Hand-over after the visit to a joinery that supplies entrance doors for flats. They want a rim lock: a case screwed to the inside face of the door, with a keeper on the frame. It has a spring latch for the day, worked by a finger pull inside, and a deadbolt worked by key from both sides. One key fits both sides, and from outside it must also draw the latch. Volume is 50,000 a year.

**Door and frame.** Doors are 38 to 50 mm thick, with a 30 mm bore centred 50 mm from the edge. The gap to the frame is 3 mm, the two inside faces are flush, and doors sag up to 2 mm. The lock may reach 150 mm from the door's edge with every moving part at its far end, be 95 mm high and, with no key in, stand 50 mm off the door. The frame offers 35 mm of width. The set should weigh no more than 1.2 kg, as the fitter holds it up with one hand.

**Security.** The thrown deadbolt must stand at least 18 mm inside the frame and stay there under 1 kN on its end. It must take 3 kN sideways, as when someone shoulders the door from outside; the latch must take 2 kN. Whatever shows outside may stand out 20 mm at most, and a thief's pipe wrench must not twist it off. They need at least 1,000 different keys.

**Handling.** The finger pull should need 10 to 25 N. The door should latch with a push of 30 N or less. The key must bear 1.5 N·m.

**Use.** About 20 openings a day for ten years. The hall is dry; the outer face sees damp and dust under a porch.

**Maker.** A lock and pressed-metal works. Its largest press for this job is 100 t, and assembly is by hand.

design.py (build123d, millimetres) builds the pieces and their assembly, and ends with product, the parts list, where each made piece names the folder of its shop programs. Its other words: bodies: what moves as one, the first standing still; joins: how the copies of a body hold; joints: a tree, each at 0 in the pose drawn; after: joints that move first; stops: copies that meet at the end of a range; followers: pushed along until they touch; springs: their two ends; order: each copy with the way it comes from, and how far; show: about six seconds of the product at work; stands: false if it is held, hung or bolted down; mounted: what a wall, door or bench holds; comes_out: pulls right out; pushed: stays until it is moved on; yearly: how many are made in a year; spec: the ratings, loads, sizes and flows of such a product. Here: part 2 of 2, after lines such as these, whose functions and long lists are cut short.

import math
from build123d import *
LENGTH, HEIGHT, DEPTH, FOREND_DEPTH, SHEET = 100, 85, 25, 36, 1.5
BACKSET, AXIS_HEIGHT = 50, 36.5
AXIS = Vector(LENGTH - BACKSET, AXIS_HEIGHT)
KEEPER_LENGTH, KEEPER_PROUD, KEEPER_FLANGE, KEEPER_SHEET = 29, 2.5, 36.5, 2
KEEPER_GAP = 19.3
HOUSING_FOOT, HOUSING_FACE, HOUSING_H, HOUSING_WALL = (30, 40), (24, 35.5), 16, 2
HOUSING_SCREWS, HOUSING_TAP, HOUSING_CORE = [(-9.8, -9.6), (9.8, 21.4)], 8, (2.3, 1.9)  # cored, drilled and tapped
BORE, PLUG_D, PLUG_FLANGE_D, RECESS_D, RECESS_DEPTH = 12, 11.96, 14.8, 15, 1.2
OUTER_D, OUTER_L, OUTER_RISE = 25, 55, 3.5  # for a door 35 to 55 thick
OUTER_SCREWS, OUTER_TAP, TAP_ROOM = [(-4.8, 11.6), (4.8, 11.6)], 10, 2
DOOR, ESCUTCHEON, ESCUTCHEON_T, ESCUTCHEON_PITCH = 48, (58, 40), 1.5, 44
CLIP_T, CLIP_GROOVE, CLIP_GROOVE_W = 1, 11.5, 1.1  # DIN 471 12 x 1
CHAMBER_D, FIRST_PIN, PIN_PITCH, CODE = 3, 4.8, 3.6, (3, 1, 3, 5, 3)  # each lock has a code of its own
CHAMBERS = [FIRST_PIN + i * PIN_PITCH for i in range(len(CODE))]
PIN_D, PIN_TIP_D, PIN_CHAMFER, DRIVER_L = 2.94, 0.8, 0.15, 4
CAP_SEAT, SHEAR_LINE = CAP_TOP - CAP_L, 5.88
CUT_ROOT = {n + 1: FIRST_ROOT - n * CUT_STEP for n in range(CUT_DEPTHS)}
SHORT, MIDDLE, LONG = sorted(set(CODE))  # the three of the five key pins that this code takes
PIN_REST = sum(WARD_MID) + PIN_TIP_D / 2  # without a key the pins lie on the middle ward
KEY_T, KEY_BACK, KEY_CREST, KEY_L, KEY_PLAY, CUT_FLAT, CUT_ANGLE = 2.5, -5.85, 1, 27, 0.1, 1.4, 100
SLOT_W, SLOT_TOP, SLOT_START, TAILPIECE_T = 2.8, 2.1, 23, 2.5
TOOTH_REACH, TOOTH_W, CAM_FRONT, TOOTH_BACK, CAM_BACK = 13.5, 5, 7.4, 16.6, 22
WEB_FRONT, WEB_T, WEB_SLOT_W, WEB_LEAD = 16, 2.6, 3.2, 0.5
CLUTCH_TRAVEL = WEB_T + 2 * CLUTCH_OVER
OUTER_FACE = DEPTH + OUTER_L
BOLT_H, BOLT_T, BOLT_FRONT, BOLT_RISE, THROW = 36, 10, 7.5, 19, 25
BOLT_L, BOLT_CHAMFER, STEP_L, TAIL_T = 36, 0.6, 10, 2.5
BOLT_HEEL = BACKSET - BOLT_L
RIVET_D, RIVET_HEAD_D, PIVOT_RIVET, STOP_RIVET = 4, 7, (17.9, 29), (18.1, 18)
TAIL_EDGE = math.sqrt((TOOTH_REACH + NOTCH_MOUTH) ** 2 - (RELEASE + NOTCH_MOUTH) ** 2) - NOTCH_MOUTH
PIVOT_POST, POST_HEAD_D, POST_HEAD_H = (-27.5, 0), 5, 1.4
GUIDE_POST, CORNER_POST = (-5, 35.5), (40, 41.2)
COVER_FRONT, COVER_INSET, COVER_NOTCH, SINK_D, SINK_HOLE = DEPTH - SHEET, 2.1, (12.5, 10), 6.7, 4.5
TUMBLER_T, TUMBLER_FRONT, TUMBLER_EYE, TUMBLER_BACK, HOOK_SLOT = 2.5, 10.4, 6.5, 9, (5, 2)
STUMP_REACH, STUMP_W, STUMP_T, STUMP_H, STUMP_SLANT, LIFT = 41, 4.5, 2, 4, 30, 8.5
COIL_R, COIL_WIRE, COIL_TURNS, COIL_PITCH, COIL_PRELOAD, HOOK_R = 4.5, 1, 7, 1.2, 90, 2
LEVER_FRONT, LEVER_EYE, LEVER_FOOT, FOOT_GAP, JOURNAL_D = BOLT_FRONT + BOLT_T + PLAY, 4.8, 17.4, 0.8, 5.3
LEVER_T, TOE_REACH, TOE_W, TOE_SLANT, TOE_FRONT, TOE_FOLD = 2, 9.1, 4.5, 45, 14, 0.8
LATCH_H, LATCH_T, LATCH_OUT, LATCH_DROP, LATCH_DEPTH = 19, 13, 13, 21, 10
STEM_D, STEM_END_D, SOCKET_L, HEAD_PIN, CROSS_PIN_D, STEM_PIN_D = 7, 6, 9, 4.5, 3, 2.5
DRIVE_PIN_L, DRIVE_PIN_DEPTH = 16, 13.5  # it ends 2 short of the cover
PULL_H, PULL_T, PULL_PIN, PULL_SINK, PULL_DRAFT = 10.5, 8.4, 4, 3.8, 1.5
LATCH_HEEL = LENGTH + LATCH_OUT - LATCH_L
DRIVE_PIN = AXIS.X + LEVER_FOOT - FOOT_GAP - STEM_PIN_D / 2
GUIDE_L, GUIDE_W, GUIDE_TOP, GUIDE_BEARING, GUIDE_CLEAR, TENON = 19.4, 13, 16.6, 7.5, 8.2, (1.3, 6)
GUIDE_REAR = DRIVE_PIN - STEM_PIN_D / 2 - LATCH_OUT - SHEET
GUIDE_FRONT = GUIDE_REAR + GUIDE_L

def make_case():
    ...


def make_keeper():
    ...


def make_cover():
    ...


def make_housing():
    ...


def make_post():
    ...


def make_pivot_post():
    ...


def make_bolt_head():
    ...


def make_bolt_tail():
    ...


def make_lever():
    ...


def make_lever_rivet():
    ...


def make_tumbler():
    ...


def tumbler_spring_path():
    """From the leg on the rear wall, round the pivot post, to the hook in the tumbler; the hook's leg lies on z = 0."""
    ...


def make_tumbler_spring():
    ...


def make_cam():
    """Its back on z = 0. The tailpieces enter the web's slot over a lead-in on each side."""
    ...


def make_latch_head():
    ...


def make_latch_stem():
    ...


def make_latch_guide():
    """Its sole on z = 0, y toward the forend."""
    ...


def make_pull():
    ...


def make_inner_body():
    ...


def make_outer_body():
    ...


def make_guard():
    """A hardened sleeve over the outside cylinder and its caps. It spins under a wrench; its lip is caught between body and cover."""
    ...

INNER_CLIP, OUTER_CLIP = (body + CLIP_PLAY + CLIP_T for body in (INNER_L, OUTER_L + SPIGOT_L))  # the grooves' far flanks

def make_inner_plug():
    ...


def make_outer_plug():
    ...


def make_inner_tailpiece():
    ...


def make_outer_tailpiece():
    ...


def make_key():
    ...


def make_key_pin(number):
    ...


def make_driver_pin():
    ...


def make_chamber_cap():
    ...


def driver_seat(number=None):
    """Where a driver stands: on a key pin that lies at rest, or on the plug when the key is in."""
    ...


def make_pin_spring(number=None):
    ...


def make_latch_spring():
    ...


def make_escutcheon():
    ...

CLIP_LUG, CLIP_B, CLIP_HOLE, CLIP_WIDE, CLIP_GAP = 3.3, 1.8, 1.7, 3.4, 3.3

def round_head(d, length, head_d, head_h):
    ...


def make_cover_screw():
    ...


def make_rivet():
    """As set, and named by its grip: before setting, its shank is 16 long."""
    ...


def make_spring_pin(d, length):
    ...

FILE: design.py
def make_clip_ring():
    inner = CLIP_GROOVE / 2  # it sits on the groove's floor
    across = CLIP_GAP / 2 + CLIP_WIDE / 2  # from the middle to a plier hole
    with BuildPart() as ring:
        with BuildSketch() as flat:
            with Locations((0, 0.2 * CLIP_B)):
                Circle(inner + 0.8 * CLIP_B)  # off centre: the ring thins towards its lugs
            with Locations((-across, -0.6 * inner), (across, -0.6 * inner)):
                Rectangle(CLIP_WIDE, inner + CLIP_LUG, align=(Align.CENTER, Align.MAX))
            Circle(inner + CLIP_LUG, mode=Mode.INTERSECT)
            Circle(inner, mode=Mode.SUBTRACT)
            Rectangle(CLIP_GAP, inner + 2 * CLIP_LUG, align=(Align.CENTER, Align.MAX), mode=Mode.SUBTRACT)
            fillet(flat.vertices(), 0.15 * CLIP_B)
            down = math.sqrt((inner + CLIP_LUG - CLIP_HOLE) ** 2 - across**2)
            with Locations((-across, -down), (across, -down)):
                Circle(CLIP_HOLE / 2, mode=Mode.SUBTRACT)  # for the pliers
        extrude(amount=CLIP_T)
    return ring.part


# Assembly

def spot(place, depth, shift=0):
    """The point of the product at a place in the works."""
    return [AXIS.X + place[0] + shift, depth, AXIS.Y + place[1]]


def at(place, depth, shift=0):
    return Pos(spot(place, depth, shift)) * Rot(X=90)


CENTRE, FLIP, UPRIGHT, ALONG_X = (0, 0), Rot(Y=180), Rot(X=-90), Rot(Y=90)

INNER, OUTER = at(CENTRE, -HOUSING_H), at(CENTRE, OUTER_FACE) * FLIP
STEM = Pos(0, LATCH_DEPTH, AXIS_HEIGHT - LATCH_DROP)
COIL_DEPTH = TUMBLER_FRONT + TUMBLER_T + COIL_WIRE / 2 + 0.15
POSTS = (PIVOT_POST, GUIDE_POST, CORNER_POST)


def stacks(cylinder, height, number=None):
    """Places in the chambers, or in those that hold one length of key pin."""
    return [cylinder * Pos(0, height(n), -z) * UPRIGHT for z, n in zip(CHAMBERS, CODE) if number in (None, n)]


def key_pins(number):
    return stacks(INNER, lambda n: PIN_REST, number) + stacks(OUTER, CUT_ROOT.get, number)


if __name__ == "__main__":
    pin = {n: make_key_pin(n) for n in (SHORT, MIDDLE, LONG)}
    spring = {n: make_pin_spring(n) for n in (None, SHORT, MIDDLE, LONG)}
    driver, cap, post, circlip = make_driver_pin(), make_chamber_cap(), make_post(), make_clip_ring()
    cover_screw, cylinder_screw, housing_screw = make_cover_screw(), round_head(3, 10, 5.6, 2.4), round_head(3, 8, 5.6, 2.4)
    assembly = Compound(children=[
        Rot(X=90) * make_case(),  # Case-1
        Pos(LENGTH + KEEPER_GAP, -KEEPER_PROUD) * Rot(X=90) * make_keeper(),  # Keeper-1
        at(CENTRE, DEPTH) * make_cover(),  # Cover-1
        at(CENTRE, 0) * make_housing(),  # Housing-1
        at(PIVOT_POST, SHEET) * FLIP * make_pivot_post(),  # Pivot post-1
        *[at(p, SHEET) * FLIP * post for p in (GUIDE_POST, CORNER_POST)],  # Post
        at((BOLT_HEEL, BOLT_RISE), BOLT_FRONT, THROW) * make_bolt_head(),  # Bolt head-1
        at(CENTRE, BOLT_FRONT + TAIL_T, THROW) * make_bolt_tail(),  # Bolt tail-1
        at(STOP_RIVET, BOLT_FRONT, THROW) * make_rivet(),  # Rivet-1
        at(PIVOT_RIVET, BOLT_FRONT + BOLT_T, THROW) * FLIP * make_lever_rivet(),  # Lever rivet-1
        at(CENTRE, LEVER_FRONT + LEVER_T, THROW) * make_lever(),  # Transfer lever-1
        at(PIVOT_POST, TUMBLER_FRONT + TUMBLER_T) * Rot(Z=STUMP_SLANT) * make_tumbler(),  # Tumbler-1
        at(PIVOT_POST, COIL_DEPTH) * make_tumbler_spring(),  # Tumbler spring-1
        at(CENTRE, CAM_BACK) * make_cam(),  # Cam-1
        STEM * Pos(X=LATCH_HEEL) * make_latch_head(),  # Latch head-1
        STEM * make_latch_stem(),  # Latch stem-1
        STEM * make_pull(),  # Pull-1
        at((GUIDE_REAR + GUIDE_L / 2 - AXIS.X, -LATCH_DROP), SHEET) * Rot(Z=-90) * make_latch_guide(),  # Latch guide-1
        STEM * Pos(X=GUIDE_FRONT) * ALONG_X * make_latch_spring(),  # Latch spring-1
        STEM * Pos(X=LATCH_HEEL + HEAD_PIN) * UPRIGHT * make_spring_pin(STEM_PIN_D, 12),  # Head pin-1
        STEM * Pos(X=-PULL_PIN) * make_spring_pin(CROSS_PIN_D, 10),  # Cross pin-1
        STEM * Pos(DRIVE_PIN, DRIVE_PIN_DEPTH - LATCH_DEPTH) * UPRIGHT * Rot(Z=90) * make_spring_pin(STEM_PIN_D, DRIVE_PIN_L),  # Drive pin-1
        INNER * make_inner_body(),  # Inner body-1
        INNER * make_inner_plug(),  # Inner plug-1
        INNER * Pos(-TAILPIECE_T / 2, 0, CLUTCH_TRAVEL - KEY_L) * ALONG_X * make_inner_tailpiece(),  # Inner tailpiece-1
        INNER * Pos(Z=-INNER_CLIP) * circlip,  # Circlip-1
        OUTER * make_outer_body(),  # Outer body-1
        OUTER * Pos(Y=OUTER_RISE) * make_guard(),  # Guard-1
        OUTER * make_outer_plug(),  # Outer plug-1
        OUTER * Pos(-TAILPIECE_T / 2, 0, -KEY_L) * ALONG_X * make_outer_tailpiece(),  # Outer tailpiece-1
        OUTER * Pos(Z=-OUTER_CLIP) * circlip,  # Circlip-2
        OUTER * ALONG_X * make_key(),  # Key-1
        *[place * pin[SHORT] for place in key_pins(SHORT)],  # Short key pin
        *[place * pin[MIDDLE] for place in key_pins(MIDDLE)],  # Middle key pin
        *[place * pin[LONG] for place in key_pins(LONG)],  # Long key pin
        *[place * driver for place in stacks(INNER, driver_seat) + stacks(OUTER, lambda n: driver_seat())],  # Driver pin
        *[place * spring[SHORT] for place in stacks(INNER, lambda n: driver_seat(n) + DRIVER_L, SHORT)],  # Pin spring A
        *[place * spring[MIDDLE] for place in stacks(INNER, lambda n: driver_seat(n) + DRIVER_L, MIDDLE)],  # Pin spring B
        *[place * spring[LONG] for place in stacks(INNER, lambda n: driver_seat(n) + DRIVER_L, LONG)],  # Pin spring C
        *[place * spring[None] for place in stacks(OUTER, lambda n: driver_seat() + DRIVER_L)],  # Pin spring D
        *[place * cap for side in (INNER, OUTER) for place in stacks(side, lambda n: CAP_SEAT)],  # Chamber cap
        at((0, OUTER_RISE), DEPTH + DOOR) * FLIP * make_escutcheon(),  # Escutcheon-1
        *[at(p, DEPTH) * FLIP * cover_screw for p in POSTS],  # Cover screw
        *[at(p, COVER_FRONT) * cylinder_screw for p in OUTER_SCREWS],  # Cylinder screw
        *[at(p, SHEET) * FLIP * housing_screw for p in HOUSING_SCREWS],  # Housing screw
    ])


def made(name, material, finish, **more):
    return name, {"folder": name.lower().replace(" ", "_"), "material": material, "finish": finish, **more}


def copies(name, first, last):
    return [f"{name}-{n}" for n in range(first, last + 1)]


def put(names, way=None, travel=30):
    return {"put": [names] if isinstance(names, str) else names, **({"from": way, "travel": travel} if way else {})}


BROWN, BRASS, ZINC = "#4f4536 paint", "brass", "zinc steel"
ROOM, DOORWARD, UP, DOWN, FRONT, REAR = [0, -1, 0], [0, 1, 0], [0, 0, 1], [0, 0, -1], [1, 0, 0], [-1, 0, 0]
SPRING_PIN = {"material": "spring steel", "finish": "oiled spring steel", "flexible": True}
INNER_PINS = ["Middle key pin-1", "Short key pin-1", "Middle key pin-2", "Long key pin-1", "Middle key pin-3"]
INNER_SPRINGS = ["Pin spring B-1", "Pin spring A-1", "Pin spring B-2", "Pin spring C-1", "Pin spring B-3"]
OUTER_PINS = ["Middle key pin-4", "Short key pin-2", "Middle key pin-5", "Long key pin-2", "Middle key pin-6"]
OUTER_STACKS = list(zip(range(1, 6), OUTER_PINS, copies("Driver pin", 6, 10), CHAMBERS, map(CUT_ROOT.get, CODE)))
INNER_STACKS = list(zip(range(6, 11), INNER_PINS, copies("Driver pin", 1, 5), CHAMBERS, map(CUT_ROOT.get, CODE)))
OVERRUN = 180 - math.degrees(math.acos((TAIL_EDGE - TOOTH_W / 2) / (TOOTH_REACH - TOOTH_W / 2)))
LATCH_TURN, LEVER_SWING = 152.7, 15.4
BACKLASH = math.degrees((WEB_SLOT_W - TAILPIECE_T) / 2 / -KEY_BACK)  # of a tailpiece in the cam
KEY_RANGE = [-OVERRUN - BACKLASH, 720 + LATCH_TURN + BACKLASH]
KEY_OUT = {"key out": KEY_L + 1}
KEY_INSIDE = {**KEY_OUT, "tailpiece": CLUTCH_TRAVEL, "inside tailpiece": CLUTCH_TRAVEL, **{f"pin {n}": root - PIN_REST for n, *_, root in INNER_STACKS}}
WALL_TIP, *_, HOOK_TIP = [list((at(PIVOT_POST, COIL_DEPTH) * Pos(p)).position) for p in tumbler_spring_path()]

product = {
    "name": "Rim lock with deadbolt and pull latch",
    "yearly": 50000,

    "pieces": dict([
        made("Case", "steel DC01", BROWN),
        made("Keeper", "steel DC01", BROWN),
        made("Cover", "steel DC01", "yellow zinc steel"),
        made("Housing", "zinc", BROWN),
        made("Pivot post", "cold-heading steel C10C", BROWN, set=True),
        made("Post", "cold-heading steel C10C", BROWN),
        made("Bolt head", "mild steel S235", "nickel"),
        made("Bolt tail", "steel C45", ZINC),
        made("Lever rivet", "bolt steel 23MnB4", ZINC, set=True),
        made("Transfer lever", "structural steel S355", ZINC),
        made("Tumbler", "sintered steel", "blackened steel"),
        made("Tumbler spring", "spring steel", "oiled spring steel", flexible=True),
        made("Cam", "sintered steel", "blackened steel"),
        made("Latch head", "zinc", "nickel"),
        made("Latch stem", "steel C45", ZINC),
        made("Latch guide", "steel DC01", BROWN),
        made("Latch spring", "spring steel", "oiled spring steel"),
        made("Pull", "brass CW617N", BRASS),
        made("Inner body", "brass CW617N", BRASS),
        made("Outer body", "brass C360", BRASS),
        made("Guard", "case-hardening steel 16MnCr5", "nickel"),
        made("Inner plug", "brass C360", BRASS),
        made("Outer plug", "brass C360", BRASS),
        made("Inner tailpiece", "steel C45", ZINC),
        made("Outer tailpiece", "steel C45", ZINC),
        made("Key", "nickel silver", "nickel"),
        *[made(name, "brass C360", BRASS) for name in ("Short key pin", "Middle key pin", "Long key pin", "Driver pin", "Chamber cap")],
        *[made(f"Pin spring {letter}", "stainless steel 304", "stainless steel") for letter in "ABCD"],
        made("Escutcheon", "brass C260", BRASS),
        ("Rivet", {"bought": "RIVET 4x10"}),
        ("Cover screw", {"bought": "ISO10642 M3x8"}),
        ("Cylinder screw", {"bought": "ISO7045 M3x10"}),
        ("Housing screw", {"bought": "ISO7045 M3x8"}),
        ("Cross pin", {"bought": "slotted spring pin ISO 8752 3 x 10, heavy duty, 6.32 kN", "grams": 0.326, **SPRING_PIN}),
        ("Head pin", {"bought": "slotted spring pin ISO 8752 2.5 x 12, heavy duty, 4.38 kN", "grams": 0.275, **SPRING_PIN}),
        ("Drive pin", {"bought": "slotted spring pin ISO 8752 2.5 x 16, heavy duty, 4.38 kN", "grams": 0.368, **SPRING_PIN}),
        ("Circlip", {"bought": "shaft circlip DIN 471 12 x 1, groove 11.5 x 1.1", "material": "spring steel", "finish": "blackened spring steel", "grams": 0.496}),
    ]),
    "bodies": {
        "frame": ["Case-1"],
        "plug": ["Outer plug-1", "Circlip-2"],
        "inside plug": ["Inner plug-1", "Circlip-1"],
        "tailpiece": ["Outer tailpiece-1"],
        "inside tailpiece": ["Inner tailpiece-1"],
        "key": ["Key-1"],
        "guard": ["Guard-1"],
        **{f"{kind} {n}": [copy] for n, pin, driver, *_ in OUTER_STACKS + INNER_STACKS for kind, copy in (("pin", pin), ("driver", driver))},
        "cam": ["Cam-1"],
        "bolt": ["Bolt head-1", "Bolt tail-1", "Rivet-1", "Lever rivet-1"],
        "tumbler": ["Tumbler-1"],
        "lever": ["Transfer lever-1"],
        "latch": ["Latch head-1", "Latch stem-1", "Pull-1", "Head pin-1", "Cross pin-1", "Drive pin-1"],
    },
    "joins": [
        ["Pivot post-1", "Case-1", "stake"],
        *[[post, "Case-1", "weld"] for post in copies("Post", 1, 2)],  # projection welds
        ["Latch guide-1", "Case-1", "weld"],  # a spot weld, on a mandrel through the rear wall and the latch's window
        ["Lever rivet-1", "Bolt tail-1", "stake"],
        *[[pin, piece, "press"] for pin, piece in (("Head pin-1", "Latch head-1"), ("Head pin-1", "Latch stem-1"), ("Cross pin-1", "Pull-1"),
                                                   ("Cross pin-1", "Latch stem-1"), ("Drive pin-1", "Latch stem-1"))],
        *[[screw, "Outer body-1", "glue"] for screw in copies("Cylinder screw", 1, 2)],  # thread locker
        ["Circlip-1", "Inner plug-1", "snap"],
        ["Circlip-2", "Outer plug-1", "snap"],
        *[[cap, "Inner body-1", "press"] for cap in copies("Chamber cap", 1, 5)],
        *[[cap, "Outer body-1", "press"] for cap in copies("Chamber cap", 6, 10)],
    ],
    "joints": [
        # Forward, the key stops through cam, lever and drive pin against the latch guide; that is listed as the latch's stop
        {"name": "key", "type": "hinge", "on": "frame", "moves": "plug", "at": spot(CENTRE, DEPTH), "axis": ROOM, "range": KEY_RANGE},
        # Put in from inside, the key lifts pins 6 to 10 and pushes both tailpieces over
        {"name": "inside key", "type": "hinge", "on": "frame", "moves": "inside plug", "at": spot(CENTRE, 0), "axis": ROOM, "range": KEY_RANGE, "after": KEY_INSIDE},
        {"name": "tailpiece", "type": "slide", "on": "plug", "moves": "tailpiece", "at": spot(CENTRE, DEPTH), "axis": DOORWARD,
         "range": [0, CLUTCH_TRAVEL], "after": KEY_OUT},
        {"name": "inside tailpiece", "type": "slide", "on": "inside plug", "moves": "inside tailpiece", "at": spot(CENTRE, CAM_FRONT), "axis": DOORWARD,
         "range": [0, CLUTCH_TRAVEL], "after": {**KEY_OUT, "tailpiece": CLUTCH_TRAVEL}},
        {"name": "cam", "type": "hinge", "on": "frame", "moves": "cam", "at": spot(CENTRE, TUMBLER_FRONT), "axis": ROOM, "range": [-OVERRUN, 720 + LATCH_TURN]},
        {"name": "tumbler", "type": "hinge", "on": "frame", "moves": "tumbler", "at": spot(PIVOT_POST, TUMBLER_FRONT), "axis": ROOM, "range": [0, LIFT]},
        {"name": "deadbolt", "type": "slide", "on": "frame", "moves": "bolt", "at": spot((BACKSET, BOLT_RISE), DEPTH / 2), "axis": REAR, "range": [0, THROW]},
        {"name": "lever", "type": "hinge", "on": "bolt", "moves": "lever", "at": spot(PIVOT_RIVET, LEVER_FRONT, THROW), "axis": DOORWARD, "range": [0, LEVER_SWING]},
        {"name": "latch", "type": "slide", "on": "frame", "moves": "latch", "at": list(STEM.position), "axis": REAR, "range": [0, LATCH_OUT]},
        {"name": "guard", "type": "hinge", "on": "frame", "moves": "guard", "at": spot((0, OUTER_RISE), DEPTH), "axis": ROOM},
        # The key comes out at every whole turn, where the chambers line up
        {"name": "key out", "type": "slide", "on": "plug", "moves": "key", "at": spot(CENTRE, OUTER_FACE), "axis": DOORWARD, "range": [0, KEY_L + 1], "comes_out": True},
        *[{"name": f"{kind} {n}", "type": "slide", "on": body, "moves": f"{kind} {n}", "at": spot((0, BORE / 2), OUTER_FACE - z), "axis": UP,
           "range": [PIN_REST - root, KEY_CREST - root]} for n, _, _, z, root in OUTER_STACKS for kind, body in (("pin", "plug"), ("driver", "frame"))],
        *[{"name": f"{kind} {n}", "type": "slide", "on": body, "moves": f"{kind} {n}", "at": spot((0, BORE / 2), z - HOUSING_H), "axis": UP,
           "range": [0, KEY_CREST - PIN_REST]} for n, _, _, z, _ in INNER_STACKS for kind, body in (("pin", "inside plug"), ("driver", "frame"))],
    ],
    "followers": [
        {"joint": "cam", "between": ["Cam-1", "Outer tailpiece-1", "Inner tailpiece-1"], "pushed": True},
        {"joint": "tumbler", "between": ["Tumbler-1", "Cam-1"], "toward": -1},
        # The tumbler's stump stops and holds the bolt at both ends and halfway; that is not listed as a stop
        {"joint": "deadbolt", "between": ["Bolt tail-1", "Cam-1"], "pushed": True},
        {"joint": "lever", "between": ["Transfer lever-1", "Cam-1"], "toward": -1},
        {"joint": "latch", "between": ["Drive pin-1", "Transfer lever-1"], "toward": -1},  # the pull and the keeper move it too
        *[{"joint": f"pin {n}", "between": [pin, "Key-1"], "toward": -1} for n, pin, *_ in OUTER_STACKS],
        *[{"joint": f"driver {n}", "between": [driver, pin, "Outer plug-1"], "toward": -1} for n, pin, driver, *_ in OUTER_STACKS],
        *[{"joint": f"driver {n}", "between": [driver, pin, "Inner plug-1"], "toward": -1} for n, pin, driver, *_ in INNER_STACKS],
    ],
    "stops": [
        {"joint": "cam", "at": -OVERRUN, "between": ["Cam-1", "Bolt tail-1"]},
        {"joint": "tumbler", "at": 0, "between": ["Tumbler-1", "Bolt tail-1"]},
        {"joint": "lever", "at": 0, "between": ["Transfer lever-1", "Rivet-1"]},
        {"joint": "latch", "at": 0, "between": ["Pull-1", "Case-1"]},
        {"joint": "latch", "at": LATCH_OUT, "between": ["Drive pin-1", "Latch guide-1"]},
    ],
    "springs": [
        {"copy": "Latch spring-1", "from": ["frame", list((STEM * Pos(X=GUIDE_FRONT)).position)], "to": ["latch", list((STEM * Pos(X=LATCH_HEEL)).position)]},
        {"copy": "Tumbler spring-1", "from": ["frame", WALL_TIP], "to": ["tumbler", HOOK_TIP]},
        *[{"copy": f"Pin spring D-{n}", "from": ["frame", spot((0, CAP_SEAT), OUTER_FACE - z)],
           "to": [f"driver {n}", spot((0, driver_seat() + DRIVER_L), OUTER_FACE - z)]} for n, _, _, z, _ in OUTER_STACKS],
        *[{"copy": copy, "from": ["frame", spot((0, CAP_SEAT), z - HOUSING_H)], "to": [f"driver {n}", spot((0, driver_seat(cut) + DRIVER_L), z - HOUSING_H)]}
          for n, copy, z, cut in zip(range(6, 11), INNER_SPRINGS, CHAMBERS, CODE)],
    ],
    "order": [
        put("Case-1"),
        put(copies("Post", 1, 2), DOORWARD),
        put("Latch guide-1", DOORWARD),
        put("Pivot post-1", DOORWARD),
        {"group": "inside cylinder", "steps": [
            put("Inner body-1"), put("Inner plug-1", ROOM, 35), put("Circlip-1", DOORWARD, 12), put("Inner tailpiece-1", DOORWARD, 12),
            put(INNER_PINS, UP), put(copies("Driver pin", 1, 5), UP),
            put(INNER_SPRINGS, UP), put(copies("Chamber cap", 1, 5), UP)]},
        put("@inside cylinder", ROOM),
        put("Housing-1", ROOM),
        put(copies("Housing screw", 1, 2), DOORWARD, 40),
        {"group": "deadbolt", "steps": [
            put("Bolt head-1"), put("Bolt tail-1", ROOM), put("Rivet-1", DOORWARD), put("Transfer lever-1", DOORWARD), put("Lever rivet-1", DOORWARD)]},
        {"put": ["@deadbolt"], "path": [[-THROW - 2, 0, 0], [0, 40, 0]]},
        {"group": "latch", "steps": [put("Latch head-1"), put("Latch stem-1", REAR), put("Head pin-1", DOORWARD), put("Latch spring-1", REAR, 110)]},
        put("@latch", FRONT, 120),
        put("Pull-1", REAR),
        put("Cross pin-1", DOWN),
        put("Drive pin-1", DOORWARD),  # between the guide's legs, which bear the stem meanwhile
        put("Cam-1", DOORWARD),
        put("Tumbler-1", DOORWARD),
        put("Tumbler spring-1", DOORWARD),  # its long leg is wound back to the rear wall as it goes in
        {"group": "cover", "steps": [
            put("Outer body-1"), put("Outer plug-1", DOORWARD, 70), put("Key-1", DOORWARD), put(OUTER_PINS, UP, 20),
            put(copies("Driver pin", 6, 10), UP, 20), put(copies("Pin spring D", 1, 5), UP, 20), put(copies("Chamber cap", 6, 10), UP, 20),
            put("Guard-1", ROOM, 65), put("Cover-1", ROOM), put(copies("Cylinder screw", 1, 2), ROOM),
            put("Circlip-2", ROOM, 12), put("Outer tailpiece-1", ROOM, 45)]},
        put("@cover", DOORWARD, 40),
        put(copies("Cover screw", 1, 3), DOORWARD),  # the door keeps them from backing out
        put("Escutcheon-1", DOORWARD),
        put("Keeper-1", FRONT),
    ],
    "show": [
        {"move": {"key": 720}, "seconds": 2.4, "steady": True},
        {"move": {"key": KEY_RANGE[1] - 1}, "seconds": 0.9},
        {"move": {"key": 720}, "seconds": 0.7},
        {"move": {"key": 0}, "seconds": 2.4, "steady": True},
        {"move": {"latch": LATCH_OUT}, "seconds": 0.5},
        {"move": {"latch": 0}, "seconds": 0.3},
    ],
    "spec": {
        "grams": 1000,
        "work": [{"drive": key, "by": "finger", "out": "deadbolt", "travel": THROW, "newtons": 15} for key in ("key", "inside key")],
        "loads": [{"on": "Bolt head-1", "newtons": 1000, "way": REAR, "at": spot((BACKSET, BOLT_RISE), DEPTH / 2, THROW)},
                  {"on": "Bolt head-1", "newtons": 3000, "way": DOORWARD, "at": spot((BACKSET + 3, BOLT_RISE), BOLT_FRONT)},
                  {"on": "Latch head-1", "newtons": 2000, "way": DOORWARD, "at": spot((BACKSET + 4, -LATCH_DROP), LATCH_DEPTH - LATCH_T / 2)},
                  {"joint": "key", "newton_metres": 1.5}],
    },
    "stands": False,
    "mounted": ["Case-1", "Keeper-1", "Escutcheon-1"],
}
